**Kick-off: hospital delivery robot**

Hospital pharmacies send porters across the building with small medicine orders. Our customers want a driverless robot that carries these to the wards, rides the lifts over the hospital's 5G network and recharges itself. We plan 200 a year. It is a middle-priced product, so cost counts, but not above safety.

**Load**
- Four pharmacy totes, 400 x 190 x 345 mm, each with a radio tag and up to 10 kg inside: 40 kg in all.
- Each recipient can reach only their own tote. A locked compartment withstands a 400 N pull.
- Totes are handled between 350 and 1300 mm above the floor.

**Driving**
- 1.8 m/s on level floor, and eight hours on a charge at a mean draw of 140 W.
- Ramps of 5 degrees, sills of 10 mm and lift gaps of 40 mm.
- It stops from full speed within 1.5 m on dry, level floor, fully loaded.
- It shares corridors with patients, and some routes pass open stairs.

**Size**
- At most 600 mm wide, 950 mm long and 1400 mm high, everything included.
- It turns round within a 1.1 m circle.
- At most 140 kg empty.

**Safety and care**
- A 150 N push on the cabinet's top edge, from any side, must not tip it over (after IEC 60601-1).
- With a flat battery, authorised staff can still get the medicines out and push the robot aside.
- Floors are wet-mopped, and compartments are wiped out daily.

**How we build**
We are a small-series equipment builder, strongest in sheet metal. There is no money for injection moulds, and assembly is by hand.

## Design

**Four totes and one open side**

The totes set the body. Four in one stack are 4 x 345 = 1380 mm before there is any base, so that breaks both the height and the reach. Two by two works. I lay the 400 mm length across the robot, which gives a body 470 wide. Doors on both flanks would stop it from parking along a wall, so all four open to the left. The right flank becomes one plain panel.

The door pitch is 285 along and 415 up. The lower totes stand 401 above the floor and the upper ones end at 1161. Drives, battery and most electronics go below 370 or on the roof.

**Where the drive wheels go**

Two driven wheels can steer by their speed difference. With their axle 250 mm behind the middle, the nose corner would sweep a radius of 685 mm, a 1.37 m circle. So the axle goes in the middle, with a castor near each corner.

Six wheels on a rigid frame lose drive as soon as a castor climbs a sill. Sprung drive wheels keep the ground, but their force stays near what I set for the empty robot. I choose rockers: each drive wheel shares one with the tail castor behind it, so tyre load grows with payload.

A nominal mass of 110 kg would lie 9 under my tally of pieces, so I enter 119 and size with 119 empty and 159 loaded. The rocker's pivot lies 170 behind the axle and 140 ahead of the trailing castor's contact. The two tyres then carry about 405 N empty and 510 N loaded. Slowing at 1.4 m/s² takes 159 x 1.4 = 223 N, a friction of 0.44 on the static load; braking shifts some weight to the nose, so it needs a little more. Springs set for 405 N would ask 0.55.

The pivot is also the line about which the body rears when pushed backward. About 100 kg stands on it, centred 176 mm ahead: 100 x 9.81 x 176 / 1128 = 153 N at the top edge, or 147 N with the empty totes out. A pivot 30 mm further forward would grip better, but the nose would lift at 127 N. Rubber buffers end the rocking at 4 degrees and catch the body.

**Torque at the wheel**

The 5 degree ramp needs 159 x 9.81 x sin 5° = 136 N, or 5.8 N m a wheel at 85 mm radius. The stop needs 9.5 N m. Top speed is 202 rpm. An in-line geared motor of this power is some 200 mm long, and two don't fit in the 348 mm between the tyres. I take frameless hub motors: 7 N m rated, 20 peak, 270 rpm. A 10 N m spring brake sits on each.

Each hub runs on two 6004 bearings. At three times its static 255 N, a tyre bends the axle with 765 N x 62 mm = 47 N m at the clamp. There the 19 mm shank, with its 11 mm bore and its flat, sees about 90 MPa. Tripled for the notch at the flat's end, that is 270 MPa; quenched and tempered 42CrMo4 bears about 450 in lasting bending.

Wheels and castors stand outboard of the rockers, so they also bend the pivot shaft: about 39 N m a side, or 50 MPa in its 20 mm neck. At three times the load, and 2.5 times for the notch at its 0.4 mm fillet, that makes 375 MPa, still below the same limit. The carriers are milled from aluminium, because axle seat and pivot must lie parallel.

**A base with a slot through it**

The chassis is a 6 mm steel sheet folded into a hat section. Its well holds the rockers, and the 13 kg battery bridges it. The safety scanner looks out through a slot from 238 to 274 mm up, which runs round the nose. Four 20 mm posts carry the cabinet across this level. The front pair stands behind the slot's field of view, so it casts no shadow there.

For stairs, drop sensors under both ends give 76 mm of warning, while a stop from full speed takes 1.8² / 2.8 + 0.18 = 1.34 m. They suffice only at 0.25 m/s. So two laser beams under the roof look 30 degrees down and meet the floor 1.95 m ahead of the nose. Full speed is allowed only on floor that both have found. Foam switching edges guard the nose. Sonars watch tail and flanks.

**Compartments that lock and wipe clean**

A folded box cabinet would lose most of one face to door openings. Six 30 x 30 aluminium uprights between 6 mm plates keep the load path clear, and their slots take hinges and locks anywhere along them. Each compartment is a welded liner of 0.8 mm stainless sheet, its floor flush with the sill. The metal also helps to keep each tag antenna to its own tote.

The bought motor lock holds 500 N. The door's stainless strike has 3 mm of metal on each side of the hook's window: 500 / 18 = 28 MPa. Its bend governs: it bears on the panel 6 mm below the pull, so it sees 500 x 6 / 21 = 143 MPa, and 304 yields at 210. The hinge pins face each other, so a door can't be lifted off. A slotted stay ends its swing at 100 degrees.

For a flat battery, a key on the right panel pulls all four lock releases by Bowden cable. A lever behind a locked shutter lifts both brakes.

**Covers without moulds**

At 200 a year, vacuum-formed ABS needs only one raised tool per cover, with 3 degrees of draft at the sides of nose and tail. The skirts are flat, so they are routed from sheet with no tool. The hood is plastic because the 5G router lies under it, on top of the metal roof. Plates and brackets are laser-cut, and hubs and shafts turned. Castors, motors, brakes, locks, battery and most electronics are bought.

**Wiring, assembly and service**

Each 9 mm motor cable leaves through its axle's bore and rises through the base plate with slack for the rocker. One trunk climbs behind the tail shell to the roof. Fixed wiring keeps beside the battery's lane. Only the battery's own leads and those of the tail cover cross it, and they unplug.

The chassis gets its nose castors, the pivot shaft and the finished drives with their tail castors first, then the battery. The base plate follows with scanner and electronics, so the base can be tested with its wheels raised. Then come the cabinet frame, liners, locks, fascia, roof and doors. The door skins are bonded on the hung doors, with shims in the seams, and the covers follow. For service both end covers come off, since the battery is bolted at both ends, and it slides out backward.

**Check against the brief**

The model that follows still lacks the larger battery, the tail's switching edge and drop sensors in the castors' line. All three hold up its release, and so do the tests on wet floors and of the 150 N push.

- Four totes, 40 kg: met for space. Sag of the thin liner floors is to be tested.
- Tote height: met, 401 to 1161 mm, within 350 to 1300.
- Own tote only: each compartment has its own lock; checking who stands at the screen is left to software, to be tested. So is whether each antenna reads only its own tote's tag.
- 400 N pull: the lock is rated 500 N; the door panel round the strike is to be tested.
- 1.8 m/s: met on level floor, 202 of 270 rpm. On descents of 1 to 5 degrees I cut speeds to six tenths, because braking is weaker there.
- Eight hours: missed once the battery has aged. By calculation only a new one lasts, 48 V x 25 Ah / 140 W = 8.6 h. Once it has lost a tenth of its capacity, it falls short. It needs a 30 Ah pack: 48 V x 30 Ah x 0.8 / 140 W = 8.2 h with a fifth lost, for about 3 kg more. Whether one fits has to be worked out, since the present pack leaves 4 mm above it and 5 mm on each side.
- Ramp: torque is enough, with 1.2 N m a wheel left for rolling drag below the rated 7. With that drag it needs a friction of about 0.3, so grip on a wet ramp is to be tested.
- Sill and gap: to be tested. From rest, at a friction of 0.5, the tyres lack the grip to push the nose castors up 10 mm. At 0.6 m/s the robot carries 29 J, and the lift takes about 6. After a stop at a sill it backs off 0.3 m for a run, since reaching 0.6 m/s takes 0.6² / 1.6 = 0.23 m. In a 40 mm gap a castor drops 4 mm.
- Stop within 1.5 m: 1.34 m calculated; to be tested. A wet floor will lengthen it. On routes being mopped, which staff mark in its map, I therefore limit it to 0.6 m/s and keep the scanner's full field of 1.8 m. A stop within 1.5 m then takes 0.6² / (2 x 1.44) = 0.13 m/s², a friction of 0.04. Ramps and the floor by open stairs stay closed to it while they are wet, until braking tests on wet floor and ramps have been done. These may also lower the limit.
- Patients and stairs: missed. Tail and flanks have no bumper, so reversing relies on sonars and low force. The tail needs a foam switching edge like the nose's. Whether the flanks need one too, for turns on the spot with corners at up to 0.25 m/s, has to be worked out. I limit reversing to 0.12 m/s, slow enough to stop within the 20 mm that such an edge gives. The stop button stands out 39 mm and would be hit before the 40 mm foam has given its 20, so it, the main switch and the tail sonars must make room; where they go has to be worked out. The drop sensors stand only 121 mm off the middle, so a stair edge met at a slant gives less warning. They must watch the floor in the castors' line. Upright they don't fit there, with under 5 mm between a swinging wheel and the nose cover, so they must sit higher and lean outward, past the wheels' reach; where has to be worked out.
- Width: met, 475 mm over the fittings and 540 when a castor swings outward, of 600. Length: met, 829 mm from bumper to stop button, of 950. Height: met, 1270 mm of 1400.
- Turning circle: met, about 905 mm of 1100.
- Mass: met by tally, about 119 kg and 122 with the larger battery, under 140.
- 150 N push: to be tested. Backward, the nose lifts at 147 N without the totes, and the buffers then hold the body. Leaning 4 degrees moves a centre of mass at half height back by 44 mm, so it tips over inward-pointing tail castors at about 115 x 9.81 x (250 - 44) / 1200 = 194 N. Sideways it tips at about 119 x 9.81 x 190 / 1200 = 185 N with the castors trailing. With all of them pointing inward, castors 360 mm apart would give 146 N by the same sum, just short, before the wider-set tyres help. So they stand 380 apart: 119 x 9.81 x 160 / 1200 = 156 N, at 540 mm of width when one swings outward. Without the four empty totes, which weigh 4 kg, it is 115 x 9.81 x 160 / 1200 = 150 N. That leaves no margin, so the tyres' help and how far the centre of mass lies off the middle have to be worked out; if they don't give one, the castors must stand wider. Then the push is to be tested in that state, with the castors pointing inward.
- Flat battery: the key and the brake lever work without power; the hand force to pull four locks or two brakes at once is to be tested.
- Lifts and charging: router, docking camera and contact strips are in place; both functions are to be tested.
- Wet mopping and wiping: lip seals at the hubs and stainless liners; to be tested.
- Cost: not costed; pieces and assembly hours have to be priced for 200 a year. No injection moulds are needed.

design.py (build123d, millimetres) builds the pieces and their assembly, and ends with product, the parts list, where each made piece names the folder of its shop programs. Its other words: bodies: what moves as one, the first standing still; joins: how the copies of a body hold; joints: a tree, each at 0 in the pose drawn; stops: copies that meet at the end of a range; loops: pins that close a linkage; couples: gears, screws, belts and cables; rolls: how it runs on the floor; cables: drawn only; order: each copy with the way it comes from, and how far; show: about six seconds of the product at work; along: threaded on before the wire is fixed; carries: the load of its use; yearly: how many are made in a year; spec: the ratings, loads, sizes and flows of such a product; drives: what moves each axis; tools: tool points with their payload; tolerances: datums, sizes and fits that matter, by piece. Part 1 of 4:

FILE: design.py
import functools
import math

from build123d import *

# Hospital delivery robot. It drives toward +y; the tail is at -y and the four doors are at -x.

LOW = (Align.CENTER, Align.CENTER, Align.MIN)
HIGH = (Align.CENTER, Align.CENTER, Align.MAX)
SIDES = (-1, 1)
PX, NX, PY, NY, PZ, NZ = (1, 0, 0), (-1, 0, 0), (0, 1, 0), (0, -1, 0), (0, 0, 1), (0, 0, -1)


def sin(degrees):
    return math.sin(math.radians(degrees))


def cos(degrees):
    return math.cos(math.radians(degrees))


def tan(degrees):
    return math.tan(math.radians(degrees))


def grid(dx, dy):
    return [(i * dx / 2, j * dy / 2) for i in SIDES for j in SIDES]


# ---------------------------------------------------------------- outside
HALF_W, HALF_L, TOP = 235, 370, 1200
CORNER = 60
WALL = 3  # formed ABS
DRAFT = 3  # the sides of nose and tail lean in so much
THICKER, GLUE_LINE = 0.1, 0.2  # the tail cover comes off its tool so much thicker than drawn
SEAM = 1.5  # half the gap round a door
BAY, TIER = 285, 415  # pitch of the doors, along and up
SILL = 370
SHELL_EDGE = BAY + SEAM
SLOT_LOW, SLOT_HIGH, SLOT_BACK = 238, 274, 186  # scanner slot
BUMPER, SHOULDER_LOW, SHOULDER_HIGH = 10, 214, 246  # the tail cover stands out below a lit shoulder
HEM_END, HEM_SIDE, HEM_CASTOR = 45, 70, 115  # lower edges of the covers
APRON_LOW, APRON_HIGH = 122, 160  # half widths of the end covers' aprons
SKIRT_LOW, SKIRT_HIGH = 185, 240  # half lengths of the skirts' aprons
NOTCH_LOW, NOTCH_HIGH, NOTCH_Z = 88, 74, 62  # over the charging contacts
RECESS_W, RECESS_H, RECESS_R, RECESS_Z, RECESS_DEEP = 304, 314, 48, 540, 6
GRILLE_Z, GRILLE_W, GRILLE_SLOT, GRILLE_PITCH = 432, 40, 5.5, 8.5
OVAL_X, OVAL_Z, OVAL_W, OVAL_H = 146, 264, 54, 26
STRIP_Z, STRIP_T, STRIP_ANGLE = 960, 2, 55  # corner strips; the angle counts from the side
STRIP_HALF = [(18, 110), (-24, 145), (-31, 145), (-31, 140), (-8, 104)]
LAMP_SLOT_X, LAMP_SLOT_W, LAMP_SLOT_H = 204, 8, 190
TAIL_LENS_W, TAIL_LENS_H, TAIL_LAMP = 344, 31, 260
SIDE_LENS_Z, SIDE_LENS_H, SIDE_LENS_TOP, SIDE_LENS_FOOT = 205, 28, 290, 250
LABEL_Z, LABEL_W, LABEL_H, LABEL_DEEP = 136, 240, 50, 1
LENS_T = 2
SONAR_D, SONAR_Z, SONAR_XS = 14, 154, (-106, -78, 78, 106)
FLANK_SONARS = [(side * 200, 184) for side in SIDES]  # they watch the ground that the corners sweep in a turn
SONAR_ZS = {-1: SONAR_Z, 1: FLANK_SONARS[0][1]}  # those of the nose look out over its bumper
STOP_HOLE, STOP_X, STOP_Z = 22.3, -158, 162  # IEC 60947-5-1 panel hole
SWITCH_Z, RESET_Z, RESET_D = 150, 190, 12
COVER_Z = 196
COVER_SCREWS = [(-162, COVER_Z), (162, COVER_Z), (-115, 84), (115, 84)]
SKIRT_SCREW_Y = 166
SKIRT_SCREWS = [(side * SKIRT_SCREW_Y, z) for z in (COVER_Z, COVER_Z + SILL - SLOT_LOW) for side in SIDES]
COVER_HOLE = 5.5  # for M4, with room for the scatter of forming
DECK_EDGE, DECK_RIM, COWL_TOP, COWL_INSET, COWL_FOOT, COWL_RIDGE = TOP - 0.5, 1208, 1250, 44, -218, -286
HOOD_TOP, HOOD_INSET, BROW_TOP, BROW_FOOT, BROW_RIDGE = 1218, 14, 1238, 205, 272
CONSOLE_TOP, CONSOLE_FOOT, CONSOLE_BACK, CONSOLE_END, CONSOLE_HALF = 1270, -212, 15, 195, 142
SCREEN_TILT, SCREEN_W, SCREEN_H, SCREEN_UP = 17, 217, 136, 88  # 10.1 inch
TOP_STOP, TOP_STOP_HOLE = (168, -178), 16.2
HOOD_SCREWS = [(-188, -178), (110, -178), (-188, 176), (110, 176)]
CAMERA_ZS, CAMERA_WINDOW = (470, 1084), (120, 40)
M3_CLEAR, M4_CLEAR, M5_CLEAR, M6_CLEAR, M8_CLEAR = 3.4, 4.5, 5.5, 6.6, 9
ROUTER_R = 3.5  # inside corners that the trimming cutter leaves

# ---------------------------------------------------------------- chassis
PITCH = {3: 0.5, 4: 0.7, 5: 0.8, 6: 1, 8: 1.25, 12: 1, 16: 1, 18: 1, 22: 1.5}
CASTOR_D, CASTOR_W, CASTOR_H, CASTOR_TRAIL, CASTOR_T = 100, 25, 125, 30, 2.5  # the largest wheel that swivels under the hems
CASTORS = grid(380, 560)  # so wide that 150 N on the cabinet's top edge leaves it standing with all four wheels turned inward
CASTOR_HOLES = grid(51.5, 61.5)  # top plate 77 x 67
CASTOR_BOLTS = [(x + dx, y + dy) for x, y in CASTORS for dx, dy in CASTOR_HOLES]
PAN_T, PAN_BEND, PAN_FLOOR, WELL_FROM, WELL_TO, PAN_HALF = 6, 8, 34, -203, 177, 134
WING_HALF, WING_FROM, WING_TO = 227, 194, 322  # over the nose castors
PAN_TOP = CASTOR_H + PAN_T
PLATE_W, PLATE_L, PLATE_R, PLATE_T = 458, 728, 54, 6
BASE_UNDER, FLOOR_UNDER = SLOT_LOW - PLATE_T, SILL - PLATE_T
POST_D, POST_L, BASE_POST_L, POST_THREAD, POST_DRILLED = 20, FLOOR_UNDER - SLOT_LOW, BASE_UNDER - PAN_TOP, 21, 26
LOWER_POSTS, UPPER_POSTS = [(side * x, y) for side in SIDES for x, y in ((122, -236), (188, 207))], grid(300, 400)
CABLE_HOLE, SIDE_WAYS, TAIL_WAY, TRUNK = 36, grid(228, 260), (120, -318), (100, -320)
SMALL_HOLE, PAN_WAY, LEFT_WAY = 18, (114, -285), (-124, -322)  # all ways lie beside the lane in which the battery slides out
STAND_T, BRACKET_T, BRACKET_W, BRACKET_HOLES = 3, 4, 22, (26, 42)
BATTERY, BATTERY_FEET, BATTERY_Z = (190, 440, 94), grid(120, 468), PAN_TOP + STAND_T  # it slides out at the tail
TRAY_L, TRAY_WAIST, TRAY_W, TRAY_EAR, TRAY_SCREWS = 494, 140, 218, 24, grid(202, 470)
SCANNER_Y, SCANNER_W, SCANNER_Z, SCANNER_H = 300, 60, 194, 86
SCANNER_SCREWS, CRADLE_SCREWS = [(0, -22), (0, 22)], [(-55, 0), (55, 0)]
SHEET_T, SLOT_ROOF_SCREWS = 1.5, [(x, SKIRT_SCREW_Y) for x in (-160, 0, 160)]
BLOCK, BLOCK_Z, BLOCK_SCREWS = (140, 36, 4), 42, [(-58, 0), (58, 0)]
CONTACT, CONTACT_PITCH, CONTACT_SCREWS = (80, 12, 2), 17, 56
TAG_L, TAG_SCREW, TAG_SLOT, LUG_T, LUG_TUBE, LUG_REACH, SPRING_T, M3_WASHER = 30, 23, (6.5, 13.5), 1.6, 4.2, 14, 1, 0.5  # each strip ends in a folded tag for its lead
TAB_Y = HALF_L + BUMPER - WALL
EDGE_Z, EDGE_H, EDGE_DEEP, EDGE_LEADS, TOE_Z, TOE_W = 131, 30, 40, [(-142, 134), (142, 134)], 61, 240  # switching edges on the nose; half their depth gives
CLIFFS, CLIFF_D, CLIFF_L = grid(242, 652), 12, 16  # drop sensors, 76 ahead of where the leading castors touch
BEAM_X, BEAM_Y, BEAM_TILT, BEAM_ARM, BEAM_D, BEAM_FRONT, BEAM_BACK = 85, 328, 30, 30, 18, 32, 18  # two laser beams from under the roof meet the floor 1.95 m ahead
RELEASE_X, RELEASE_Y, RELEASE_CASE, RELEASE_WALL, RELEASE_SCREWS = HALF_W - WALL - 3.5, 72, (60, 120, 30), 2.5, [(-45, -67), (-45, 67)]  # brake release, behind the right skirt
RELEASE_PIVOT, RELEASE_GRIP, RELEASE_CRANK, RELEASE_SWING, BOWDEN_D = (-10, -45), 80, 25, 60, 4
RELEASE_Z, RELEASE_WINDOW = FLOOR_UNDER - RELEASE_CASE[2] / 2, (110, 25)
SHUTTER_Y, SHUTTER_L, SHUTTER_W, SHUTTER_NECK, SHUTTER_CRANK, SHUTTER_PLAY, SHUTTER_SWING = -6, 135, 28, 14, 13.5, 1, 90  # it locks that window
CAM_LOCK_D, CAM_LOCK_FLATS, CAM_LOCK_L, CAM_PLUG, CAM_SEAT, CAM_SQUARE = 16, 13.5, 16, 11, -16.2, 6
ACCESS_D = 12  # for a driver to the screws of shells, side panel and axle caps

# ---------------------------------------------------------------- hub motor, along its axle from the tyre's middle outward
TRACK, TYRE_D, TYRE_W, RIM_D, LIP_D = 396, 170, 48, 148, 156
AXLE_Z = TYRE_D / 2
BEARING_BORE, BEARING_D, BEARING_W, BEARING_RELIEF = 20, 42, 12, 36  # ISO 15, 6004 with C3 clearance
HUB_MOUTH, HUB_FLOOR, HUB_BACK, HUB_END, HUB_BORE, HUB_BOSS = -TYRE_W / 2, 15, 26, 30.5, 130, 54
COVER_T, SPIGOT, COVER_BOSS, BOSS_END, NECK_D, NECK_FLATS, NECK_END = 5, 3, 52, -36, 42, 38, -46
COVER_FACE = HUB_MOUTH + SPIGOT
SEAL_D, SEAL_W, NECK_BORE = 30, 7, 24  # DIN 3760, 20 x 30 x 7
HUB_SCREWS, HUB_THREAD, HUB_DRILLED = [(69.5 * cos(a), 69.5 * sin(a)) for a in range(0, 360, 60)], 9, 12
STATOR_D, STACK, STACK_Z, STATOR_BORE, STATOR_SEAT = 115, 22, -3, 24, -8
MAGNET_END = STACK_Z + STACK / 2 + 1
COLLAR_D, SHANK_D, AXLE_END, AXLE_BORE, AXLE_FLAT, LEAD_Z, LEAD_HOLE, MOTOR_CABLE = 26, 19, -102, 11, 8, -14.5, 10, 9
KEY_W, KEY_L, KEY_DEEP, KEY_Z = 6, 14, 3.5, 1  # DIN 6885
READER_R, READER_SCREWS, RING_D, RING_BORE, RING_T, RING_SEAT = 27, [(27, -11), (27, 11)], 60, 48, 3, HUB_FLOOR + 1.5  # encoder
BRAKE_D, BRAKE_BACK, BRAKE_SCREWS, DISC_Z = 110, -62, grid(80, 22), -42
LEVER_Z, LEVER_T, LEVER_ARM = -53.5, 3, 75  # the release lever turns round the brake on ball ramps
LEVER_SWING = RELEASE_SWING * RELEASE_CRANK / LEVER_ARM
LEAD_IN = 0.5

# ---------------------------------------------------------------- suspension
# Each drive wheel shares a rocker with the tail castor behind it, so the tyres bear a third of the weight at any payload and the body stands on no spring.
# The rockers' shaft is the body's rear tipping line. It lies so far back that 150 N on the cabinet's top edge (IEC 60601-1) leaves the nose castors down.
ROCKER_Y, ROCKER_Z, ROCK = -170, 72, 4  # the wheel rises and falls by 12, the castor by 10; the buffers catch the body before its tail meets the floor
CARRIER_T, CARRIER_TAIL, CARRIER_NOSE, CARRIER_LOW, CARRIER_TOE, CARRIER_HIGH, CARRIER_GAP = 36, ROCKER_Y - 20, 55, -30, -20.5, CASTOR_H - AXLE_Z, 66  # from the axle
CAP_L, CAP_T, CAP_SPAN, CAP_GAP, CAP_THREAD, CAP_DRILLED = 50, 12, 34, 0.5, 17, 21
CARRIER_X = TRACK / 2 + BRAKE_BACK - CARRIER_T / 2
ARM_T, ARM_W, ARM_NOSE, ARM_SCREWS = 10, 74, -100, [(0, -115), (0, -175)]
BUSH_BORE, BUSH_D, BUSH_L, BUSH_RIM, BUSH_FLANGE = 20, 23, 16.5, 30, 1.5  # ISO 3547
SHAFT_D, SHAFT_FILLET, SHAFT_PLAY, END_PLAY = 25, 0.4, 0.05, 0.1
SHAFT_SHOULDER, SHAFT_END = (CARRIER_X + side * (CARRIER_T / 2 + BUSH_FLANGE + END_PLAY) for side in SIDES)
PIVOT_BLOCK, PIVOT_BLOCK_X, PIVOT_BLOCK_HEEL, SET_SCREW_L, WASHER_T = (25, 60, 60), 84, 20, 10, 1.5
PIVOT_FEET, FOOT_THREAD, FOOT_DRILLED = (0, 28), 17, 20  # one under the shaft and one ahead of it, clear of the bend in the pan
PIVOT_BLOCK_SCREWS = [(side * PIVOT_BLOCK_X, ROCKER_Y + y) for side in SIDES for y in PIVOT_FEET]
BUFFER_D, BUFFER_H, BUFFER_THREAD, BUFFER_STUD, HANGER_L = 25, 15, 8, 10, 80
BUFFERS, HANGERS = ([(side * CARRIER_X, y) for side in SIDES] for y in (44, -12))  # one buffer stands under the toe of each carrier, one hangs over its axle

# ---------------------------------------------------------------- cabinet; a unit's y and z count from its hinge seam and its lower seam
PROFILE, PROFILE_CORE, PROFILE_THREAD, SLOT_W, SLOT_LIP, SLOT_DEEP = 30, 6.8, 20, 8.2, 2.2, 9  # 30 x 30 profile, slot 8
FRONT_X, BACK_X, ROOF_UNDER = -188, 208, 1184
ROOF = ROOF_UNDER + PLATE_T
UPRIGHTS = [(x, y) for x in (FRONT_X, BACK_X) for y in (-BAY, 0, BAY)]
TIERS = (SILL, SILL + TIER)
UNITS = [(y, z) for z in TIERS for y in (-BAY, 0)]
MOUTH_X = FRONT_X - PROFILE / 2
FASCIA_X = MOUTH_X - SHEET_T
FASCIA_SCREWS = [(BAY, SILL + TIER + k * 340) for k in (-1, 0, 1)]
LINER_T, LINER_LOW, LINER_HIGH, LINER_BACK = 0.8, 30, 388, 225
LINER_PLAY = 2  # between the uprights
LINER_NEAR, LINER_FAR, LINER_FLOOR = PROFILE / 2 + LINER_PLAY, BAY - PROFILE / 2, LINER_LOW + LINER_T
RAIL_W, RAIL_H = 15, 10  # the liners lie on these
RAIL_Z, LADDERS = LINER_LOW - RAIL_H / 2, {"front": (FRONT_X, 1), "back": (BACK_X, -1)}
MOUTH_Y, MOUTH_W, MOUTH_H, MOUTH_R, GASKET_W, GASKET_T, GASKET_FITTED = 139.5, 203, TIER - 2 * LINER_FLOOR, 4, 6, 5, 3.5  # its sill is flush with the liner's floor
SEALED_NEAR, SEALED_FAR = MOUTH_Y - MOUTH_W / 2, LINER_FAR - 1  # the gasket rings the mouth and the strike's window
SEALED_W = SEALED_FAR - SEALED_NEAR
BOX, BOX_WALL, BOX_X, BOX_PLAY = (400, 190, 345), 2.5, 10, 1.5  # so tall that the ceiling holds it when it is let go part-way out
RUNNER, RUNNER_T, RUNNER_FLARE, RUNNER_NOSE = 14, 10, 8, 50
SKIN_X = WALL - HALF_W  # the inner face of a door's skin
INNER_X, INNER_T, INNER_NEAR, INNER_FAR, INNER_STEP, INNER_LIP = FASCIA_X - GASKET_FITTED, 2, 26, 279, 20, 6
PULL_Y, PULL_Z, PULL_W, PULL_H, PULL_T = 263, 358, 12, 56, 5  # the door is pushed shut here; its lock's ejector opens it
PIVOT_X, PIVOT_Y, SWING, KNUCKLE, LEAF_L, LEAF_T, FOOT_T = -226, 15, 100, 5.5, 36, 3, 4  # an open door clears the swing of its neighbour
HINGE_Z, HINGE_PLAY, LEAF_HOLES, LEAF_SCREW_X, CLINCH_HOLE, RIVET_HOLE = 30, 0.5, (9, 27), 9.5, 5.4, 3.3
PIN_D, PIN_SEAT, PIN_TIGHT, PIN_BUSH, PIN_FLANGE = 5, 12, 0.03, 7, 1
FRAME_LEAF_ZS = (HINGE_Z, TIER - HINGE_Z - LEAF_L)  # their pins face each other, so the door can't be lifted
DOOR_LEAF_ZS = (FRAME_LEAF_ZS[0] + LEAF_L + PIN_FLANGE, FRAME_LEAF_ZS[1] - LEAF_L - PIN_FLANGE - HINGE_PLAY)
STAY_W, STAY_T, STAY_PIN, STAY_PLAY, STAY_SHOULDER, STAY_HEAD = 16, 2, 8, 0.3, 2.5, 12  # a slotted stay under each door ends its swing
STAY_DOOR, STAY_FRAME = ((SKIN_X + INNER_X) / 2, BAY / 2), (FRONT_X + (PROFILE + RAIL_W) / 2, BAY / 2)
STAY_Z = INNER_STEP - (STAY_SHOULDER + STAY_T) / 2
LOCK, LOCK_X, LOCK_Z, LOCK_HOLES, LOCK_SEAT, LOCK_MOUTH = (58, 22, 73), -201, 220, (-38, 22), -6, (20, 8)
HOOK_X, HOOK_R, HOOK_SWING = 44, 27.2, 25
LOCK_Y = LINER_FAR - LINER_T - LOCK[1] / 2
STRIKE_W, STRIKE_T, STRIKE_L, STRIKE_BEND, STRIKE_FOOT, STRIKE_WINDOW, STRIKE_RIVETS = 14, 3, 29, 4, 30, (12, 8), [(-7, -20), (7, -20)]
STRIKE_Y, STRIKE_TIP_R = LOCK_Y - 1, 4  # set toward the hinge, since its tip swings away from the hinge on its way out of the lock
LOCK_LEAD_X, ANTENNA_X, GROMMET_D = -110, 110, 14
BOSS_W, BOSS_H, BOSS_T, BOSS_R, BOSS_SCREW, BOSS_LEAD_IN, INSERT_D = 50, 12, 25, 4, 15.5, 2, 5
BOSS_SEAT, BOSS_PLAY = 0.5, 0.2  # each boss is cemented in a seat routed in its shell
BOSS_GAP, GUIDE_D, GUIDE_SLOT = 2, 5, (9, 5.5)  # a shell stands on the floor plate; its top floats on two shoulder screws in slots of the roof plate
BOSS_TOP, GUIDE_L = ROOF_UNDER - BOSS_GAP, PLATE_T + 2 * BOSS_GAP
BOSSES = {name: [(side * 142, end * (HALF_L - WALL + BOSS_SEAT - BOSS_SCREW)) for side in SIDES] for name, end in zip(("tail", "nose"), SIDES)}
PANEL_T, PANEL_LEDGE, PANEL_RETURN, PANEL_SCREWS, SPACER_D, SPACER_L = 2, 26, 18, [(217, -140), (217, 140)], 7.2, 8
PANEL_TOP = ROOF + SPACER_L
KEY_AT, KEY_D, KEY_FLATS, KEY_PLAY = (230, SILL + TIER), 22, 20, 0.3
HOOD_SWITCH_AT, HOOD_SWITCH, MAGNET = (-150, -178), (30, 12, 18), (10, 3)
MAGNET_OFFSET = 10  # its pole lies over one blade of the reed
STAND_FOOT, STAND_SCREWS = 34, [(-20, 22), (20, 22)]
CAMERA, CAMERA_Y, CAMERA_SCREWS = (90, 25, 25), 340, [(-22.5, 0), (22.5, 0)]
CAMERA_TILT, TILT_Y, TILT_KNEE, TILT_ARM = 35, 325, 110, 22  # the low camera sees the floor from 0.23 m ahead
SPEAKER_Y, SPEAKER_CUT, SPEAKER_SCREWS = -355, 61, grid(53, 53)

# ---------------------------------------------------------------- electrics: middle, case, screws and sockets of each unit
EAR_T, SOCKET_H, STANDOFF_H, PCB_T, BOARD_R = 2, 5, 8, 1.6, 3
SAFETY = "Safety controller"
UNIT_BOXES = {
    "Computer": ((0, 72, SLOT_LOW), (130, 130, 50), grid(146, 90), [*[(x, y) for y in (-52, -30) for x in range(-48, 49, 24)], (24, 30), (48, 30)]),
    "Servo driver": ((0, -62, SLOT_LOW), (130, 96, 32), grid(146, 60), [(-48, 30), (48, 30), (-16, -30), (16, -30), (0, 30), (48, -30)]),
    SAFETY: ((178, -64, SLOT_LOW), (70, 116, 50), [(0, -66), (0, 66)], [(x, y) for y in range(-48, 49, 16) for x in (-22, 0, 22)]),
    "Network switch": ((178, 72, SLOT_LOW), (70, 80, 28), [(0, -48), (0, 48)], [(-18, 24), (18, 24), (-18, -24), (18, -24)]),
    "Converter 24 V": ((-178, -62, SLOT_LOW), (74, 74, 32), [(0, -45), (0, 45)], grid(44, 44)),
    "Converter 12 V": ((-178, 62, SLOT_LOW), (74, 74, 32), [(0, -45), (0, 45)], grid(44, 44)),
    "Contactor": ((-86, -302, SLOT_LOW), (46, 56, 50), [(0, -36), (0, 36)], [(12, 16), (-12, 16), (12, -16), (-12, -16)]),
    "Main fuse": ((-92, -205, SLOT_LOW), (24, 60, 24), [(0, -38), (0, 38)], [(0, 18), (0, -18)]),
    "Router": ((20, -62, ROOF), (100, 80, 28), [(-58, 0), (58, 0)], [(30, -40), (0, -40)]),
    "Tag reader": ((20, 72, ROOF), (100, 70, 22), [(-58, 0), (58, 0)], [(12, -35), (34, -35), (12, 35), (34, 35), (-34, -35)]),
}
SAFETY_PORTS = ("contactor", "tail stop", "top stop", "reset", "tail sonars", "tail cliffs", "left sonars", "right sonars", "floor beams", "precharge", "torque off", "wheel speeds",
                "supply", "computer", "release", "left brake", "right brake", "scanner", "nose sonars", "nose cliffs", "bumper")
BOARDS = {"Power board": ((8, -205, SLOT_LOW), (160, 110)), "Lock board": ((-30, -296, ROOF), (140, 70))}
FANS, FAN_W, FAN_T, FAN_BORE, GUARD_T, FAN_SCREWS = [(-180, -272), (180, -272)], 60, 15, 57, 1.6, [(-25, -25), (25, 25)]
PLUGS = {
    "Power board": {"J1": (-62, 25), "J2": (-62, -25), "J3": (5, 44), "J4": (30, 44), "J5": (55, -40), "J6": (60, 44), "J7": (2, -46), "J8": (-52, -44), "J9": (42, -46)},
    "Lock board": {"J1": (52, -12), "J2": (-48, 26), "J3": (-32, 26), "J4": (-16, 26), "J5": (0, 26), "J6": (-48, -26), "J7": (-32, -26), "J8": (-16, -26), "J9": (18, 26), "J10": (34, 26), "J11": (50, 26), "J12": (0, -26), "J13": (16, -26), "J14": (54, -26)},
}
DRIVE_FUSE, FUSE_PEG = (-42, 0), 2.4
# Stop buttons as sold: barrel, collar and head as diameter and height, then rise, travel, contact block and depth behind the panel
STOP_SIZES = {"tail stop": ((22, 13), (29.5, 11), (40, 19), 39, 5, (20, 38), 47), "top stop": ((16, 9.5), (20, 5), (30, 14), 27, 4, (17.6, 17.8), 34)}
SWITCH_BARREL, SWITCH_DEEP = 16, 45
CLAMP_REACH = LINER_NEAR - BAY - TRUNK[1]
LAMP, ANTENNA, DOCK_CAMERA = (14, 5), (130, 130, 8), (52, 24, 8)


def at(point, z=PZ, x=None):
    """The place of a piece whose own z, and x, point these ways."""
    return Location(Plane(point, x or (PY if abs(z[0]) > 0.9 else PX), z))


def spot(place, x=0, y=0, z=0):
    """Where a point of a placed piece lies."""
    return tuple(round(v, 3) for v in (place * Pos(x, y, z)).position)


def across(y):
    """The upright plane at y, drawn in x and z; it faces -y."""
    return Plane.XZ.offset(-y)


def outline(points, radius=0):
    """A closed outline, its corners rounded."""
    turn = sum(a[0] * b[1] - a[1] * b[0] for a, b in zip(points, [*points[1:], points[0]]))
    with BuildSketch(mode=Mode.PRIVATE) as shape:
        Polygon(*(points if turn > 0 else points[::-1]), align=None)
        if radius:
            fillet(shape.vertices(), radius)
    return shape.sketch


def both_sides(half):
    """Points of the right half, then their mirror images."""
    return [*half, *[(-u, v) for u, v in reversed(half)]]


# ---------------------------------------------------------------- formed covers
CORNER_Y = HALF_L - CORNER
CORNER_X = HALF_W - (CORNER + (CORNER_Y - SHELL_EDGE) * sin(DRAFT)) / cos(DRAFT)
SHOULDER = Plane((0, -HALF_L - BUMPER / 2, (SHOULDER_LOW + SHOULDER_HIGH) / 2), PX, (0, SHOULDER_LOW - SHOULDER_HIGH, BUMPER))
SCREEN = Plane((CONSOLE_FOOT + SCREEN_UP * cos(SCREEN_TILT), 0, HOOD_TOP + SCREEN_UP * sin(SCREEN_TILT)), NY, (-sin(SCREEN_TILT), 0, cos(SCREEN_TILT)))


def corner_plane(side):
    """On the axis of a tail corner, facing out through its strip."""
    return Plane((side * CORNER_X, -CORNER_Y, STRIP_Z), (-side * sin(STRIP_ANGLE), -cos(STRIP_ANGLE), 0), (side * cos(STRIP_ANGLE), -sin(STRIP_ANGLE), 0))


def end_section(end, inset, past, bulge=0):
    """Plan of the nose (end = 1) or tail (-1), inset from the skin and running past the seam."""
    edge, face = SHELL_EDGE - past, HALF_L + bulge - inset
    half = [(HALF_W - inset / cos(DRAFT) - (y - SHELL_EDGE) * tan(DRAFT), end * y) for y in (edge, face)]
    with BuildSketch(mode=Mode.PRIVATE) as plan:
        add(outline(both_sides(half)))
        fillet(plan.vertices().group_by(Axis.Y)[0 if end < 0 else -1], CORNER - inset)
    return plan.sketch


def recess(inset):
    """The tail shell's recess, with 45 degree sides, as seen inset from the skin."""
    grown = inset * tan(22.5)
    with BuildPart(mode=Mode.PRIVATE) as dent:
        for down in (-1, RECESS_DEEP):
            with BuildSketch(across(-HALF_L + inset + down)), Locations((0, RECESS_Z)):
                RectangleRounded(RECESS_W + 2 * (grown - down), RECESS_H + 2 * (grown - down), RECESS_R + grown - down)
        loft(ruled=True)
    return dent.part


def shell_form(end, inset=0, past=0):
    """The solid under a cabinet shell's outer face, or with inset = WALL its inner face."""
    low = SLOT_HIGH if end > 0 else SHOULDER_HIGH + 1
    with BuildPart(mode=Mode.PRIVATE) as form:
        extrude(Plane.XY.offset(low - past) * end_section(end, inset, past), TOP - SEAM - low + 2 * past)
        if end < 0:
            add(recess(inset), mode=Mode.SUBTRACT)
            fillet(form.faces().filter_by(Axis.Y).sort_by(Axis.Y)[0].inner_wires()[0].edges(), 7 - inset)
            fillet(form.faces().filter_by(Axis.Y).sort_by(Axis.Y)[1].edges(), 4 + inset)
    return form.part


def tail_shell_openings():
    with BuildSketch(mode=Mode.PRIVATE) as openings:
        with Locations((0, GRILLE_Z)), GridLocations(0, GRILLE_PITCH, 1, 5):
            SlotOverall(GRILLE_W, GRILLE_SLOT)
        with Locations((OVAL_X, OVAL_Z)):
            SlotOverall(OVAL_W - 10, OVAL_H - 10)
        with Locations([(side * LAMP_SLOT_X, STRIP_Z) for side in SIDES]):  # the turn lamps shine through these
            SlotOverall(LAMP_SLOT_H, LAMP_SLOT_W, rotation=90)
    return openings.sketch


def boss_seats():
    with BuildSketch(mode=Mode.PRIVATE) as seats, Locations([(x, z) for x, _ in BOSSES["nose"] for z in (SILL + BOSS_H / 2, BOSS_TOP - BOSS_H / 2)]):
        RectangleRounded(BOSS_W + BOSS_PLAY, BOSS_H + BOSS_PLAY, BOSS_R)
    return seats.sketch


def cabinet_shell(end, openings):
    with BuildPart() as shell:
        add(shell_form(end))
        add(shell_form(end, WALL, 5), mode=Mode.SUBTRACT)
        extrude(across(end * HALF_L) * openings, 40, both=True, mode=Mode.SUBTRACT)
        extrude(across(end * (HALF_L - WALL)) * boss_seats(), BOSS_SEAT, both=True, mode=Mode.SUBTRACT)
    return shell.part


def make_tail_shell():
    return cabinet_shell(-1, tail_shell_openings())


def nose_shell_openings():
    with BuildSketch(mode=Mode.PRIVATE) as openings:
        with Locations([(0, z) for z in CAMERA_ZS]):
            RectangleRounded(*CAMERA_WINDOW, 10)
        with Locations(BEAM_WINDOWS):
            SlotOverall(OVAL_W - 10, OVAL_H - 10)
    return openings.sketch


def make_nose_shell():
    return cabinet_shell(1, nose_shell_openings())


def cover_form(end, inset=0, past=0):
    """The solid under a base cover."""
    lean = BUMPER / (SHOULDER_HIGH - SHOULDER_LOW)
    knee = SHOULDER_LOW - inset * math.tan(math.atan(lean) / 2)
    with BuildPart(mode=Mode.PRIVATE) as form:
        if end > 0:
            extrude(Plane.XY.offset(HEM_END - past) * end_section(end, inset, past), SLOT_LOW - HEM_END + 2 * past)
        else:
            rows = [(HEM_END - past, BUMPER), (knee, BUMPER), (SHOULDER_HIGH + past, BUMPER - lean * (SHOULDER_HIGH + past - knee))]
            loft([Plane.XY.offset(z) * end_section(end, inset, past, bulge) for z, bulge in rows], ruled=True)
    return form.part


def cover_openings(end):
    below = HEM_END - 12
    with BuildSketch(mode=Mode.PRIVATE) as openings:
        for side in SIDES:  # arches over the castors
            add(outline([(side * x, z) for x, z in [(APRON_LOW - 6, below), (APRON_HIGH, HEM_CASTOR), (HALF_W + 25, HEM_CASTOR), (HALF_W + 25, below)]], 11))
        with Locations([(x, SONAR_ZS[end]) for x in SONAR_XS]):
            Circle(SONAR_D / 2)
        with Locations(COVER_SCREWS):
            Circle(COVER_HOLE / 2)
        if end < 0:
            add(outline(both_sides([(NOTCH_LOW + 8, below), (NOTCH_HIGH, NOTCH_Z)]), 5))
            with Locations((STOP_X, STOP_Z), (0, SWITCH_Z)):
                Circle(STOP_HOLE / 2)
            with Locations((0, SWITCH_Z + STOP_HOLE / 2)):  # notch for the switch's lug
                SlotOverall(7, 3.3, rotation=90)
            with Locations((0, RESET_Z)):
                Circle(RESET_D / 2 + 0.1)
            with Locations((0, SHOULDER.origin.Z - 2)):  # the tail lamp shines through this
                SlotOverall(TAIL_LAMP - 16, LAMP_SLOT_W)
        else:
            with Locations(*EDGE_LEADS, (0, TOE_Z)):  # leads of the switching edges
                Circle(3.5)
    return openings.sketch


def base_cover(end):
    with BuildPart() as cover:
        add(cover_form(end))
        add(cover_form(end, WALL, 5), mode=Mode.SUBTRACT)
        extrude(across(end * HALF_L) * cover_openings(end), 100, both=True, mode=Mode.SUBTRACT)
    return cover.part


def make_tail_cover():
    return base_cover(-1)


def make_nose_cover():
    return base_cover(1)


def cam_lock_hole():
    with BuildSketch(mode=Mode.PRIVATE) as hole:
        add(double_d(CAM_LOCK_D + KEY_PLAY, CAM_LOCK_FLATS + KEY_PLAY))
        fillet(hole.vertices(), 2.6)
    return hole.sketch


def skirt_outline(side):
    hem = both_sides([(SKIRT_LOW, HEM_SIDE), (SKIRT_HIGH, HEM_CASTOR), (BAY, HEM_CASTOR), (BAY, SILL - SEAM)])
    with BuildSketch(mode=Mode.PRIVATE) as skirt:
        add(outline(hem))
        fillet(skirt.vertices().filter_by_position(Axis.X, -SKIRT_HIGH - 1, SKIRT_HIGH + 1), 12)
        add(outline([(SLOT_BACK, SLOT_LOW), (BAY + 20, SLOT_LOW), (BAY + 20, SLOT_HIGH), (SLOT_BACK + 16, SLOT_HIGH)], 6), mode=Mode.SUBTRACT)
        with Locations((0, SIDE_LENS_Z)):
            SlotOverall(LAMP_SLOT_H, LAMP_SLOT_W, mode=Mode.SUBTRACT)
        with Locations(SKIRT_SCREWS):
            Circle(COVER_HOLE / 2, mode=Mode.SUBTRACT)
        with Locations(FLANK_SONARS):
            Circle(SONAR_D / 2, mode=Mode.SUBTRACT)
        if side > 0:
            with Locations((RELEASE_Y, RELEASE_Z)):  # window of the brake release
                RectangleRounded(*RELEASE_WINDOW, ROUTER_R, mode=Mode.SUBTRACT)
            add(Pos(SHUTTER_Y, RELEASE_Z) * cam_lock_hole(), mode=Mode.SUBTRACT)
    return skirt.sketch


def label_recess():
    with BuildSketch(mode=Mode.PRIVATE) as label, Locations((0, LABEL_Z)):
        RectangleRounded(LABEL_W, LABEL_H, 12)
    return label.sketch


def side_skirt(side):
    face = Plane.YZ.offset(side * HALF_W)
    with BuildPart() as skirt:
        extrude(face * skirt_outline(side), -side * WALL)
        extrude(face * label_recess(), -side * LABEL_DEEP, mode=Mode.SUBTRACT)
    return skirt.part


def make_left_skirt():
    return side_skirt(-1)


def make_right_skirt():
    return side_skirt(1)


def mound(inset, low, high, edge, draw_in, round_off, cut=None):
    """The cabinet's plan, edge inside the skin at height low and drawn in on the way up to high; cut is a slope across it, two points in y and z."""
    lean = draw_in / (high - low)
    with BuildPart(mode=Mode.PRIVATE) as body:
        for z in (low - 12 - inset, high - inset):
            less = edge + lean * (z - low) + inset * math.hypot(1, lean)
            with BuildSketch(Plane.XY.offset(z)):
                RectangleRounded(2 * (HALF_W - less), 2 * (HALF_L - less), CORNER - less)
        loft(ruled=True)
        if cut:
            (y0, z0), (y1, z1) = cut
            way = math.copysign(1, y1 - y0)
            split(bisect_by=Plane((0, y0, z0), PX, (0, -way * (z1 - z0), abs(y1 - y0))).offset(-inset), keep=Keep.BOTTOM)
        fillet(body.faces().sort_by(Axis.Z)[-1].edges(), round_off - inset)
    return body.part


def deck_form(inset=0):
    with BuildPart(mode=Mode.PRIVATE) as form:
        add(mound(inset, TOP, DECK_RIM, 0, 1, 5))
        add(mound(inset, DECK_RIM, COWL_TOP, 7, COWL_INSET - 7, 8, ((COWL_FOOT, DECK_RIM), (COWL_RIDGE, COWL_TOP))).split(Plane.XY.offset(DECK_RIM - inset - 1)))
    return form.part


def deck_opening():
    with BuildSketch(mode=Mode.PRIVATE) as opening:
        add(outline(both_sides([(HALF_W - 28, COWL_FOOT + 20), (HALF_W - 28, HALF_L - 28)]), 32))
    return opening.sketch


def make_deck():
    with BuildPart() as deck:
        add(deck_form())
        add(deck_form(WALL), mode=Mode.SUBTRACT)
        split(bisect_by=Plane.XY.offset(DECK_EDGE))
        extrude(Plane.XY.offset(TOP) * deck_opening(), 20, mode=Mode.SUBTRACT)
    return deck.part


def console(inset):
    """The wedge that carries the screen."""
    rise = CONSOLE_TOP - HOOD_TOP
    slopes = [SCREEN, Plane((CONSOLE_END, 0, HOOD_TOP), PY, (rise, 0, CONSOLE_END - CONSOLE_BACK)), *[Plane((0, side * CONSOLE_HALF, HOOD_TOP), PX, (0, side * cos(15), sin(15))) for side in SIDES]]
    with BuildPart(mode=Mode.PRIVATE) as wedge:
        with Locations((0, 0, CONSOLE_TOP - inset)):
            Box(4 * HALF_W, 2 * HALF_L, rise + 20, align=HIGH)
        for slope in slopes:
            split(bisect_by=slope.offset(-inset), keep=Keep.BOTTOM)
        fillet(wedge.edges().filter_by_position(Axis.Z, HOOD_TOP, CONSOLE_TOP + 1), 9 - inset)
        split(bisect_by=Plane.XY.offset(HOOD_TOP - inset - 0.2))
    return wedge.part


def hood_form(inset=0):
    with BuildPart(mode=Mode.PRIVATE) as form:
        add(mound(inset, DECK_RIM, HOOD_TOP, HOOD_INSET - 4, 4, 6, ((COWL_FOOT + 2, DECK_RIM), (COWL_FOOT + 6, HOOD_TOP))))
        add(mound(inset, HOOD_TOP, BROW_TOP, HOOD_INSET + 6, 14, 8, ((BROW_FOOT, HOOD_TOP), (BROW_RIDGE, BROW_TOP))).split(Plane.XY.offset(HOOD_TOP - inset - 1)))
        add(console(inset))
    return form.part


def hood_openings():
    with BuildSketch(mode=Mode.PRIVATE) as openings:
        with Locations(TOP_STOP):
            Circle(TOP_STOP_HOLE / 2)
        with Locations(HOOD_SCREWS):
            Circle(COVER_HOLE / 2)
        with Locations((SCREEN.origin.X, 0)):
            RectangleRounded((SCREEN_H + 3) * cos(SCREEN_TILT), SCREEN_W + 3, ROUTER_R)
    return openings.sketch


def make_hood():
    with BuildPart() as hood:
        add(hood_form())
        add(hood_form(WALL), mode=Mode.SUBTRACT)
        split(bisect_by=Plane.XY.offset(DECK_RIM))
        extrude(Plane.XY.offset(TOP) * hood_openings(), 100, mode=Mode.SUBTRACT)
    return hood.part


def strip_outline():
    """The corner strip in the flat."""
    return [*STRIP_HALF, *[(u, -v) for u, v in reversed(STRIP_HALF)]]


def make_corner_strip():
    points, middle = strip_outline(), CORNER + STRIP_T / 2
    with BuildPart() as strip:
        rim = []
        for (u0, v0), (u1, v1) in zip(points, [*points[1:], points[0]]):
            steps = [((u0 + (u1 - u0) * k / 8) / middle, v0 + (v1 - v0) * k / 8) for k in range(9)]
            rim.append(Face.make_surface_from_curves(*[Edge.make_spline([Vector(r * math.sin(a), v, r * math.cos(a)) for a, v in steps], parameters=list(range(9))) for r in (middle - 3, middle + 3)]))
        with BuildSketch(Plane.XZ):
            Circle(CORNER + STRIP_T)
            Circle(CORNER, mode=Mode.SUBTRACT)
        extrude(amount=160, both=True)
        add(min((s for half in strip.part.split(Shell(rim), Keep.ALL) for s in half.solids()), key=lambda s: s.volume), mode=Mode.REPLACE)
    return strip.part


def flat_piece(shape, thickness):
    with BuildPart() as piece:
        extrude(shape, thickness)
    return piece.part


def rounded(width, height, radius):
    with BuildSketch(mode=Mode.PRIVATE) as shape:
        RectangleRounded(width, height, radius)
    return shape.sketch


def make_tail_lens():
    return flat_piece(rounded(TAIL_LENS_W, TAIL_LENS_H, 10), LENS_T)


def make_side_lens():
    return flat_piece(outline(both_sides([(SIDE_LENS_FOOT / 2, -SIDE_LENS_H / 2), (SIDE_LENS_TOP / 2, SIDE_LENS_H / 2)]), 5), LENS_T)


def make_oval_window():
    with BuildPart() as window:
        with BuildSketch():
            SlotOverall(OVAL_W, OVAL_H)
        extrude(amount=LENS_T)
    return window.part


def make_camera_window():
    return flat_piece(rounded(CAMERA_WINDOW[0] + 12, CAMERA_WINDOW[1] + 12, 16), LENS_T)


def circles(points, d):
    with BuildSketch(mode=Mode.PRIVATE) as holes, Locations(list(points)):
        Circle(d / 2)
    return holes.sketch


def double_d(d, flats):
    with BuildSketch(mode=Mode.PRIVATE) as shape:
        Circle(d / 2)
        Rectangle(flats, 2 * d, mode=Mode.INTERSECT)
    return shape.sketch


def make_side_panel():
    """A tray: its ledges are screwed to the floor and roof plates, and its upright edges return into the slots of the uprights."""
    half, relief = PANEL_T / 2, 5
    face, ledge, tip = HALF_W - half, HALF_W - PANEL_LEDGE, HALF_W - PANEL_RETURN
    with BuildPart() as panel:
        extrude(Plane.XZ * folded([(ledge, SILL + half), (face, SILL + half), (face, PANEL_TOP - half), (ledge, PANEL_TOP - half)], PANEL_T), BAY - relief, both=True)
        extrude(Plane.XY.offset(SILL + relief) * folded([(tip, half - BAY), (face, half - BAY), (face, BAY - half), (tip, BAY - half)], PANEL_T), PANEL_TOP - SILL - 2 * relief)
        with BuildSketch(Plane.XY.offset(SILL)), Locations(UPRIGHTS):
            RectangleRounded(PROFILE + 2, PROFILE + 4, 2)
        extrude(amount=PANEL_T, mode=Mode.SUBTRACT)
        with Locations((0, 0, ROOF_UNDER - 1)):  # the returns pass the roof plate
            Box(PLATE_W + 1, PLATE_L, PANEL_TOP - relief - ROOF_UNDER + 1, align=LOW, mode=Mode.SUBTRACT)
        for z, d in ((SILL, CLINCH_HOLE), (PANEL_TOP - PANEL_T, SPACER_D)):
            extrude(Plane.XY.offset(z) * circles(PANEL_SCREWS, d), PANEL_T, mode=Mode.SUBTRACT)
        extrude(Plane.YZ.offset(HALF_W) * Pos(*KEY_AT) * double_d(KEY_D + KEY_PLAY, KEY_FLATS + KEY_PLAY), -PANEL_T, mode=Mode.SUBTRACT)
    return panel.part


def make_shell_boss():
    """Its screw lies on z, and its cemented face looks toward +y."""
    with BuildPart() as boss:
        with BuildSketch(across(BOSS_SCREW)), Locations((0, BOSS_H / 2)):
            RectangleRounded(BOSS_W, BOSS_H, BOSS_R)
        extrude(amount=BOSS_T)
        chamfer(boss.faces().sort_by(Axis.Y)[0].edges(), BOSS_LEAD_IN)
        Hole(INSERT_D / 2)
    return boss.part


def make_release_shutter():
    """The cam of its lock, whose head lies on z = 0. It is cranked to run between the skirt and the mouth of the release's case."""
    root, blade, shoulder = CAM_SEAT - SHEET_T / 2, -WALL - SHUTTER_PLAY - SHEET_T / 2, SHUTTER_CRANK + 7
    half = [(-SHUTTER_NECK / 2, SHUTTER_NECK / 2), (shoulder, SHUTTER_NECK / 2), (shoulder, SHUTTER_W / 2), (SHUTTER_L, SHUTTER_W / 2)]
    with BuildPart() as shutter:
        extrude(Plane.XZ * folded([(-SHUTTER_NECK, root), (SHUTTER_CRANK, root), (SHUTTER_CRANK, blade), (SHUTTER_L + 1, blade)], SHEET_T), SHUTTER_W, both=True)
        extrude(outline([*half, *[(x, -y) for x, y in reversed(half)]], 3), 2 * CAM_SEAT, mode=Mode.INTERSECT)
        extrude(rounded(CAM_SQUARE + 0.2, CAM_SQUARE + 0.2, 0.5), 2 * CAM_SEAT, mode=Mode.SUBTRACT)
    return shutter.part


# ---------------------------------------------------------------- chassis
def folded(points, thickness, radius=None):
    """The section of a folded sheet along these points of its middle line."""
    radius, points = radius or thickness, [Vector(p) for p in points]
    ways = [(b - a).normalized() for a, b in zip(points, points[1:])]
    lefts = [Vector(-w.Y, w.X) for w in ways]
    mitres = [(a + b) * (thickness / 2 / (1 + a.dot(b))) for a, b in zip([lefts[0], *lefts], [*lefts, lefts[-1]])]
    rim = [p + m for p, m in zip(points, mitres)] + [p - m for p, m in zip(points, mitres)][::-1]
    with BuildSketch(mode=Mode.PRIVATE) as section:
        add(outline([(p.X, p.Y) for p in rim]))
        for point, mitre, before, after in zip(points[1:], mitres[1:], ways, ways[1:]):
            inward = mitre * math.copysign(1, before.cross(after).Z)
            fillet(section.vertices().sort_by_distance(point + inward)[0], radius)
            fillet(section.vertices().sort_by_distance(point - inward)[0], radius + thickness)
    return section.sketch


def blind_hole(d, deep, drill, drilled):
    """A tapped or reamed hole from z = 0 down, with the drilled hole and its point below it."""
    with BuildPart(mode=Mode.PRIVATE) as hole:
        revolve(Plane.XZ * outline([(0, 0), (d / 2, 0), (d / 2, -deep), (drill / 2, -deep), (drill / 2, -drilled), (0, -drilled - drill / 2 / tan(59))]), Axis.Z)
    return hole.part


def make_chassis_pan():
    high, low = PAN_TOP - PAN_T / 2, PAN_FLOOR - PAN_T / 2
    tail, nose = PAN_T / 2 - TAB_Y, HALF_L - WALL - PAN_T / 2
    line = [(tail, PAN_FLOOR - PAN_T), (tail, high), (WELL_FROM, high), (WELL_FROM, low), (WELL_TO, low), (WELL_TO, high), (nose, high), (nose, HEM_SIDE)]
    half = [(PAN_HALF, -HALF_L - 30), (PAN_HALF, WING_FROM), (WING_HALF, WING_FROM), (WING_HALF, WING_TO), (PAN_HALF, WING_TO), (PAN_HALF, HALF_L + 30)]
    holes = [([(x, y) for x, y in CASTOR_BOLTS if y > 0] + LOWER_POSTS + PIVOT_BLOCK_SCREWS, M8_CLEAR), (BUFFERS, M6_CLEAR), (BATTERY_FEET, 6), (TRAY_SCREWS, 4),
             ([PAN_WAY], SMALL_HOLE), (CLIFFS, CLIFF_D + 0.5), (grid(2 * CARRIER_X, CAP_SPAN), ACCESS_D)]
    with BuildPart() as pan:
        extrude(Plane.YZ * folded(line, PAN_T, PAN_BEND), WING_HALF + 1, both=True)
        extrude(outline(both_sides(half), 5), PAN_TOP + 1, mode=Mode.INTERSECT)
        for points, d in holes:
            extrude(circles(points, d), PAN_TOP, mode=Mode.SUBTRACT)
        for y in (tail, nose):
            extrude(across(y) * circles(COVER_SCREWS[2:], 4), PAN_T, both=True, mode=Mode.SUBTRACT)
        with BuildSketch(across(tail)), Locations((0, BLOCK_Z)):  # the contacts' tags and screws stand free in this notch
            RectangleRounded(CONTACT[0] + 10, BLOCK[1], 4)
            with Locations(BLOCK_SCREWS):
                Circle(5 / 2)
        extrude(amount=PAN_T, both=True, mode=Mode.SUBTRACT)
    return pan.part


def make_battery_tray():
    """It bridges the pan's well."""
    quarter = [(TRAY_WAIST / 2, TRAY_L / 2 - TRAY_EAR), (TRAY_W / 2, TRAY_L / 2 - TRAY_EAR), (TRAY_W / 2, TRAY_L / 2)]
    with BuildPart() as tray:
        extrude(outline(both_sides([*[(x, -y) for x, y in reversed(quarter)], *quarter]), 5), STAND_T)
        for points, d in ((BATTERY_FEET, M6_CLEAR), (TRAY_SCREWS, M4_CLEAR)):
            extrude(circles(points, d), STAND_T, mode=Mode.SUBTRACT)
    return tray.part


def m8_hole():
    return blind_hole(8, POST_THREAD, 6.8, POST_DRILLED)


def tapped_post(length):
    hole = m8_hole()
    with BuildPart() as post:
        Cylinder(POST_D / 2, length, align=LOW)
        chamfer(post.edges().filter_by(GeomType.CIRCLE), LEAD_IN)
        with Locations(at((0, 0, 0), NZ), at((0, 0, length))):
            add(hole, mode=Mode.SUBTRACT)
    return post.part


def make_post():
    return tapped_post(POST_L)


def make_base_post():
    return tapped_post(BASE_POST_L)


# A cover bracket's own +y points inward from the cover's inner face.
SKIRT_BRACKETS = [at((-side * SKIN_X, y, z - COVER_Z), PZ, (0, side, 0)) for y, z in SKIRT_SCREWS for side in SIDES]
BRACKETS = {
    "base": [*[at((x, -TAB_Y, 0)) for x, _ in COVER_SCREWS[:2]], *[at((x, HALF_L - WALL, 0), PZ, NX) for x, _ in COVER_SCREWS[:2]], *SKIRT_BRACKETS[:4]],
    "floor": SKIRT_BRACKETS[4:],
}
BRACKET_SCREWS = {plate: [spot(place, 0, y)[:2] for place in places for y in BRACKET_HOLES] for plate, places in BRACKETS.items()}

ROOF_WAYS = [TRUNK, *[(x, y) for x in (LOCK_LEAD_X, ANTENNA_X) for y in (0, BAY)]]
ALL_BOSSES = [point for points in BOSSES.values() for point in points]
SPEAKER_STAND = at((0, SPEAKER_Y, SILL))
RELEASE = Pos(RELEASE_X, RELEASE_Y, FLOOR_UNDER)
CAMERA_STANDS = [at((0, TILT_Y, SILL), PZ, NX), at((0, CAMERA_Y, ROOF_UNDER), NZ, PX)]
BEAM_STANDS = [at((side * BEAM_X, BEAM_Y, ROOF_UNDER), NZ, NX) for side in SIDES]


def board_holes(name):
    return grid(*[size - 10 for size in BOARDS[name][1]])


def unit_holes(level):
    """Tapped holes for the electric units and the boards that stand at this height."""
    return [([(x + dx, y + dy) for (x, y, z), _, screws, _ in UNIT_BOXES.values() if z == level for dx, dy in screws], 4),
            ([(x + dx, y + dy) for name, ((x, y, z), _) in BOARDS.items() if z == level for dx, dy in board_holes(name)], 3)]


def stand_holes(*stands):
    return [spot(stand, *point)[:2] for stand in stands for point in STAND_SCREWS]


def stay_notches():
    """In the plates' left edge, for a driver to the pins of the door stays."""
    x, y = STAY_DOOR
    with BuildSketch(mode=Mode.PRIVATE) as notches, Locations([(-PLATE_W / 2, side * y) for side in SIDES]):
        SlotCenterToCenter(PLATE_W + 2 * x, STAY_HEAD + 2)
    return notches.sketch


def make_base_plate():
    holes = [(LOWER_POSTS + UPPER_POSTS, M8_CLEAR), ([*SIDE_WAYS, TAIL_WAY], CABLE_HOLE), ([LEFT_WAY], SMALL_HOLE), (ALL_BOSSES + PANEL_SCREWS, ACCESS_D), (HANGERS, 6),
             (BRACKET_SCREWS["base"] + [(x, SCANNER_Y) for x, _ in CRADLE_SCREWS], 4),
             (SLOT_ROOF_SCREWS + [(x + dx, y + dy) for x, y in FANS for dx, dy in FAN_SCREWS], 4), *unit_holes(SLOT_LOW)]
    with BuildPart() as plate:
        with BuildSketch():
            RectangleRounded(PLATE_W, PLATE_L, PLATE_R)
            add(stay_notches(), mode=Mode.SUBTRACT)
            with Locations((0, SCANNER_Y)):
                RectangleRounded(SCANNER_W + 4, SCANNER_W + 4, 5, mode=Mode.SUBTRACT)
            with Locations((PLATE_W / 2, SHUTTER_Y - SHUTTER_W)):  # the release's shutter swings through here
                RectangleRounded(8, SHUTTER_L, 3, align=(Align.CENTER, Align.MIN), mode=Mode.SUBTRACT)
            for length, apart in ((FAN_BORE - 3, 14), (FAN_BORE - 23, 42)):  # grilles under the fans
                with Locations(FANS), GridLocations(0, apart, 1, 2):
                    SlotOverall(length, 8, mode=Mode.SUBTRACT)
            for points, d in holes:
                add(circles(points, d), mode=Mode.SUBTRACT)
        extrude(amount=PLATE_T)
    return plate.part


def make_floor_plate():
    holes = [(UPPER_POSTS + UPRIGHTS, M8_CLEAR), ([TRUNK], CABLE_HOLE), (ALL_BOSSES, COVER_HOLE), (PANEL_SCREWS, M4_CLEAR),
             (BRACKET_SCREWS["floor"] + stand_holes(SPEAKER_STAND, CAMERA_STANDS[0]) + [spot(RELEASE, *point)[:2] for point in RELEASE_SCREWS], 4)]
    with BuildPart() as plate:
        with BuildSketch():
            RectangleRounded(PLATE_W, PLATE_L, PLATE_R)
            add(stay_notches(), mode=Mode.SUBTRACT)
            for points, d in holes:
                add(circles(points, d), mode=Mode.SUBTRACT)
        extrude(amount=PLATE_T)
    return plate.part


def make_roof_plate():
    holes = [(UPRIGHTS, M8_CLEAR), ([*ROOF_WAYS, TOP_STOP], CABLE_HOLE), (HOOD_SCREWS + PANEL_SCREWS + stand_holes(CAMERA_STANDS[1], *BEAM_STANDS), 4), *unit_holes(ROOF)]
    with BuildPart() as plate:
        with BuildSketch():
            RectangleRounded(PLATE_W, PLATE_L, PLATE_R)
            split(bisect_by=Plane.YZ.offset(MOUTH_X))
            with Locations(ALL_BOSSES):
                SlotOverall(*GUIDE_SLOT, mode=Mode.SUBTRACT)
            for points, d in holes:
                add(circles(points, d), mode=Mode.SUBTRACT)
        extrude(amount=PLATE_T)
    return plate.part


def make_cover_bracket():
    half, top = BRACKET_T / 2, BASE_UNDER - BRACKET_T / 2
    line = [(half, COVER_Z - 10), (half, SHOULDER_LOW - 6), (half + (top - SHOULDER_LOW + 6) * tan(20), top), (BRACKET_HOLES[1] + 10, top)]
    with BuildPart() as bracket:
        extrude(Plane.YZ * folded(line, BRACKET_T), BRACKET_W / 2, both=True)
        extrude(across(0) * circles([(0, COVER_Z)], 4), 5, both=True, mode=Mode.SUBTRACT)
        extrude(circles([(0, y) for y in BRACKET_HOLES], M4_CLEAR), BASE_UNDER, mode=Mode.SUBTRACT)
    return bracket.part


def make_scanner_cradle():
    top, wall = BASE_UNDER - SCANNER_Z - STAND_T / 2, SCANNER_W / 2 + 8
    line = [(-wall - 26, top), (-wall, top), (-wall, -STAND_T / 2), (wall, -STAND_T / 2), (wall, top), (wall + 26, top)]
    with BuildPart() as cradle:
        extrude(Plane.XZ * folded(line, STAND_T), SCANNER_W / 2, both=True)
        for points, d in ((SCANNER_SCREWS, M3_CLEAR), (CRADLE_SCREWS, M4_CLEAR)):
            extrude(circles(points, d), 50, both=True, mode=Mode.SUBTRACT)
    return cradle.part


def make_slot_roof():
    half, wall = SHEET_T / 2, SLOT_BACK - 2
    tips = [point for point in BRACKET_SCREWS["base"] if point[1] == SKIRT_SCREW_Y]  # the brackets' screws end under its foot
    with BuildPart() as roof:
        extrude(Plane.YZ * folded([(wall - 28, SLOT_LOW + half), (wall, SLOT_LOW + half), (wall, SLOT_HIGH + half), (HALF_L, SLOT_HIGH + half)], SHEET_T), HALF_W, both=True)
        extrude(rounded(PLATE_W, PLATE_L, PLATE_R), SILL, mode=Mode.INTERSECT)
        for points, d in ((UPPER_POSTS, POST_D + 1), ([(0, SCANNER_Y)], SCANNER_W), (SLOT_ROOF_SCREWS, M4_CLEAR), (tips, M5_CLEAR), (BOSSES["nose"], ACCESS_D)):
            extrude(circles(points, d), SILL, mode=Mode.SUBTRACT)
        with BuildSketch(across(wall)), Locations((0, (SLOT_LOW + SLOT_HIGH) / 2)), GridLocations(50, 0, 8, 1):  # cooling air comes in here
            SlotOverall(40, 10)
        extrude(amount=SHEET_T, both=True, mode=Mode.SUBTRACT)
    return roof.part


def contact_block_outline():
    with BuildSketch(mode=Mode.PRIVATE) as shape:
        RectangleRounded(*BLOCK[:2], 4)
        with Locations([(side * (CONTACT[0] / 2 - CONTACT[2]), side * CONTACT_PITCH / 2) for side in SIDES]):
            RectangleRounded(*TAG_SLOT, 1.6, mode=Mode.SUBTRACT)
    return shape.sketch


def make_contact_block():
    with BuildPart() as block:
        extrude(contact_block_outline(), BLOCK[2])
        for points, d in ((BLOCK_SCREWS, M5_CLEAR), (grid(CONTACT_SCREWS, CONTACT_PITCH), M3_CLEAR)):
            extrude(circles(points, d), BLOCK[2], mode=Mode.SUBTRACT)
    return block.part


def make_contact_strip():
    """Its tag passes through the block. The lead's lug is bolted on it under a spring washer, with only metal in the clamp; the two small screws carry no current."""
    length, width, thick = CONTACT
    tag = (length - thick) / 2
    with BuildPart() as strip:
        extrude(Plane.XZ * folded([(-length / 2, thick / 2), (tag, thick / 2), (tag, -TAG_L)], thick), width / 2, both=True)
        fillet(strip.edges().filter_by(Axis.Z).group_by(Axis.X)[0] + strip.edges().filter_by(Axis.X).group_by(Axis.Z)[0], 3)
        with GridLocations(CONTACT_SCREWS, 0, 2, 1):
            Hole(M3_CLEAR / 2)
        extrude(Plane.YZ * circles([(0, -TAG_SCREW)], M4_CLEAR), length, mode=Mode.SUBTRACT)
    return strip.part


# ---------------------------------------------------------------- hub motor and suspension
# Turned outlines, as radius and z, each from the end that is cut first
AXLE_TIP = HUB_FLOOR + BEARING_W
SEAT_END = HUB_FLOOR - 0.2  # so that closing the hub puts no end load on the bearings
JOURNAL, SEAT = BEARING_BORE / 2 - 0.01, STATOR_BORE / 2 + 0.02  # the inner rings stand still and slide on, g6; 0.04 tight in the stator
JOURNAL_END = NECK_END - 1  # beyond it the axle is thinner, so that bearing and seal pass over its flat
AXLE_OUTER = [(JOURNAL - LEAD_IN, AXLE_TIP), (JOURNAL, AXLE_TIP - LEAD_IN), (JOURNAL, SEAT_END), (SEAT - LEAD_IN, SEAT_END), (SEAT, SEAT_END - LEAD_IN), (SEAT, STATOR_SEAT), (COLLAR_D / 2, STATOR_SEAT)]
AXLE_INNER = [(SHANK_D / 2 - LEAD_IN, AXLE_END), (SHANK_D / 2, AXLE_END + 1.5), (SHANK_D / 2, JOURNAL_END - 2), (JOURNAL, JOURNAL_END), (JOURNAL, COVER_FACE), (COLLAR_D / 2, COVER_FACE)]
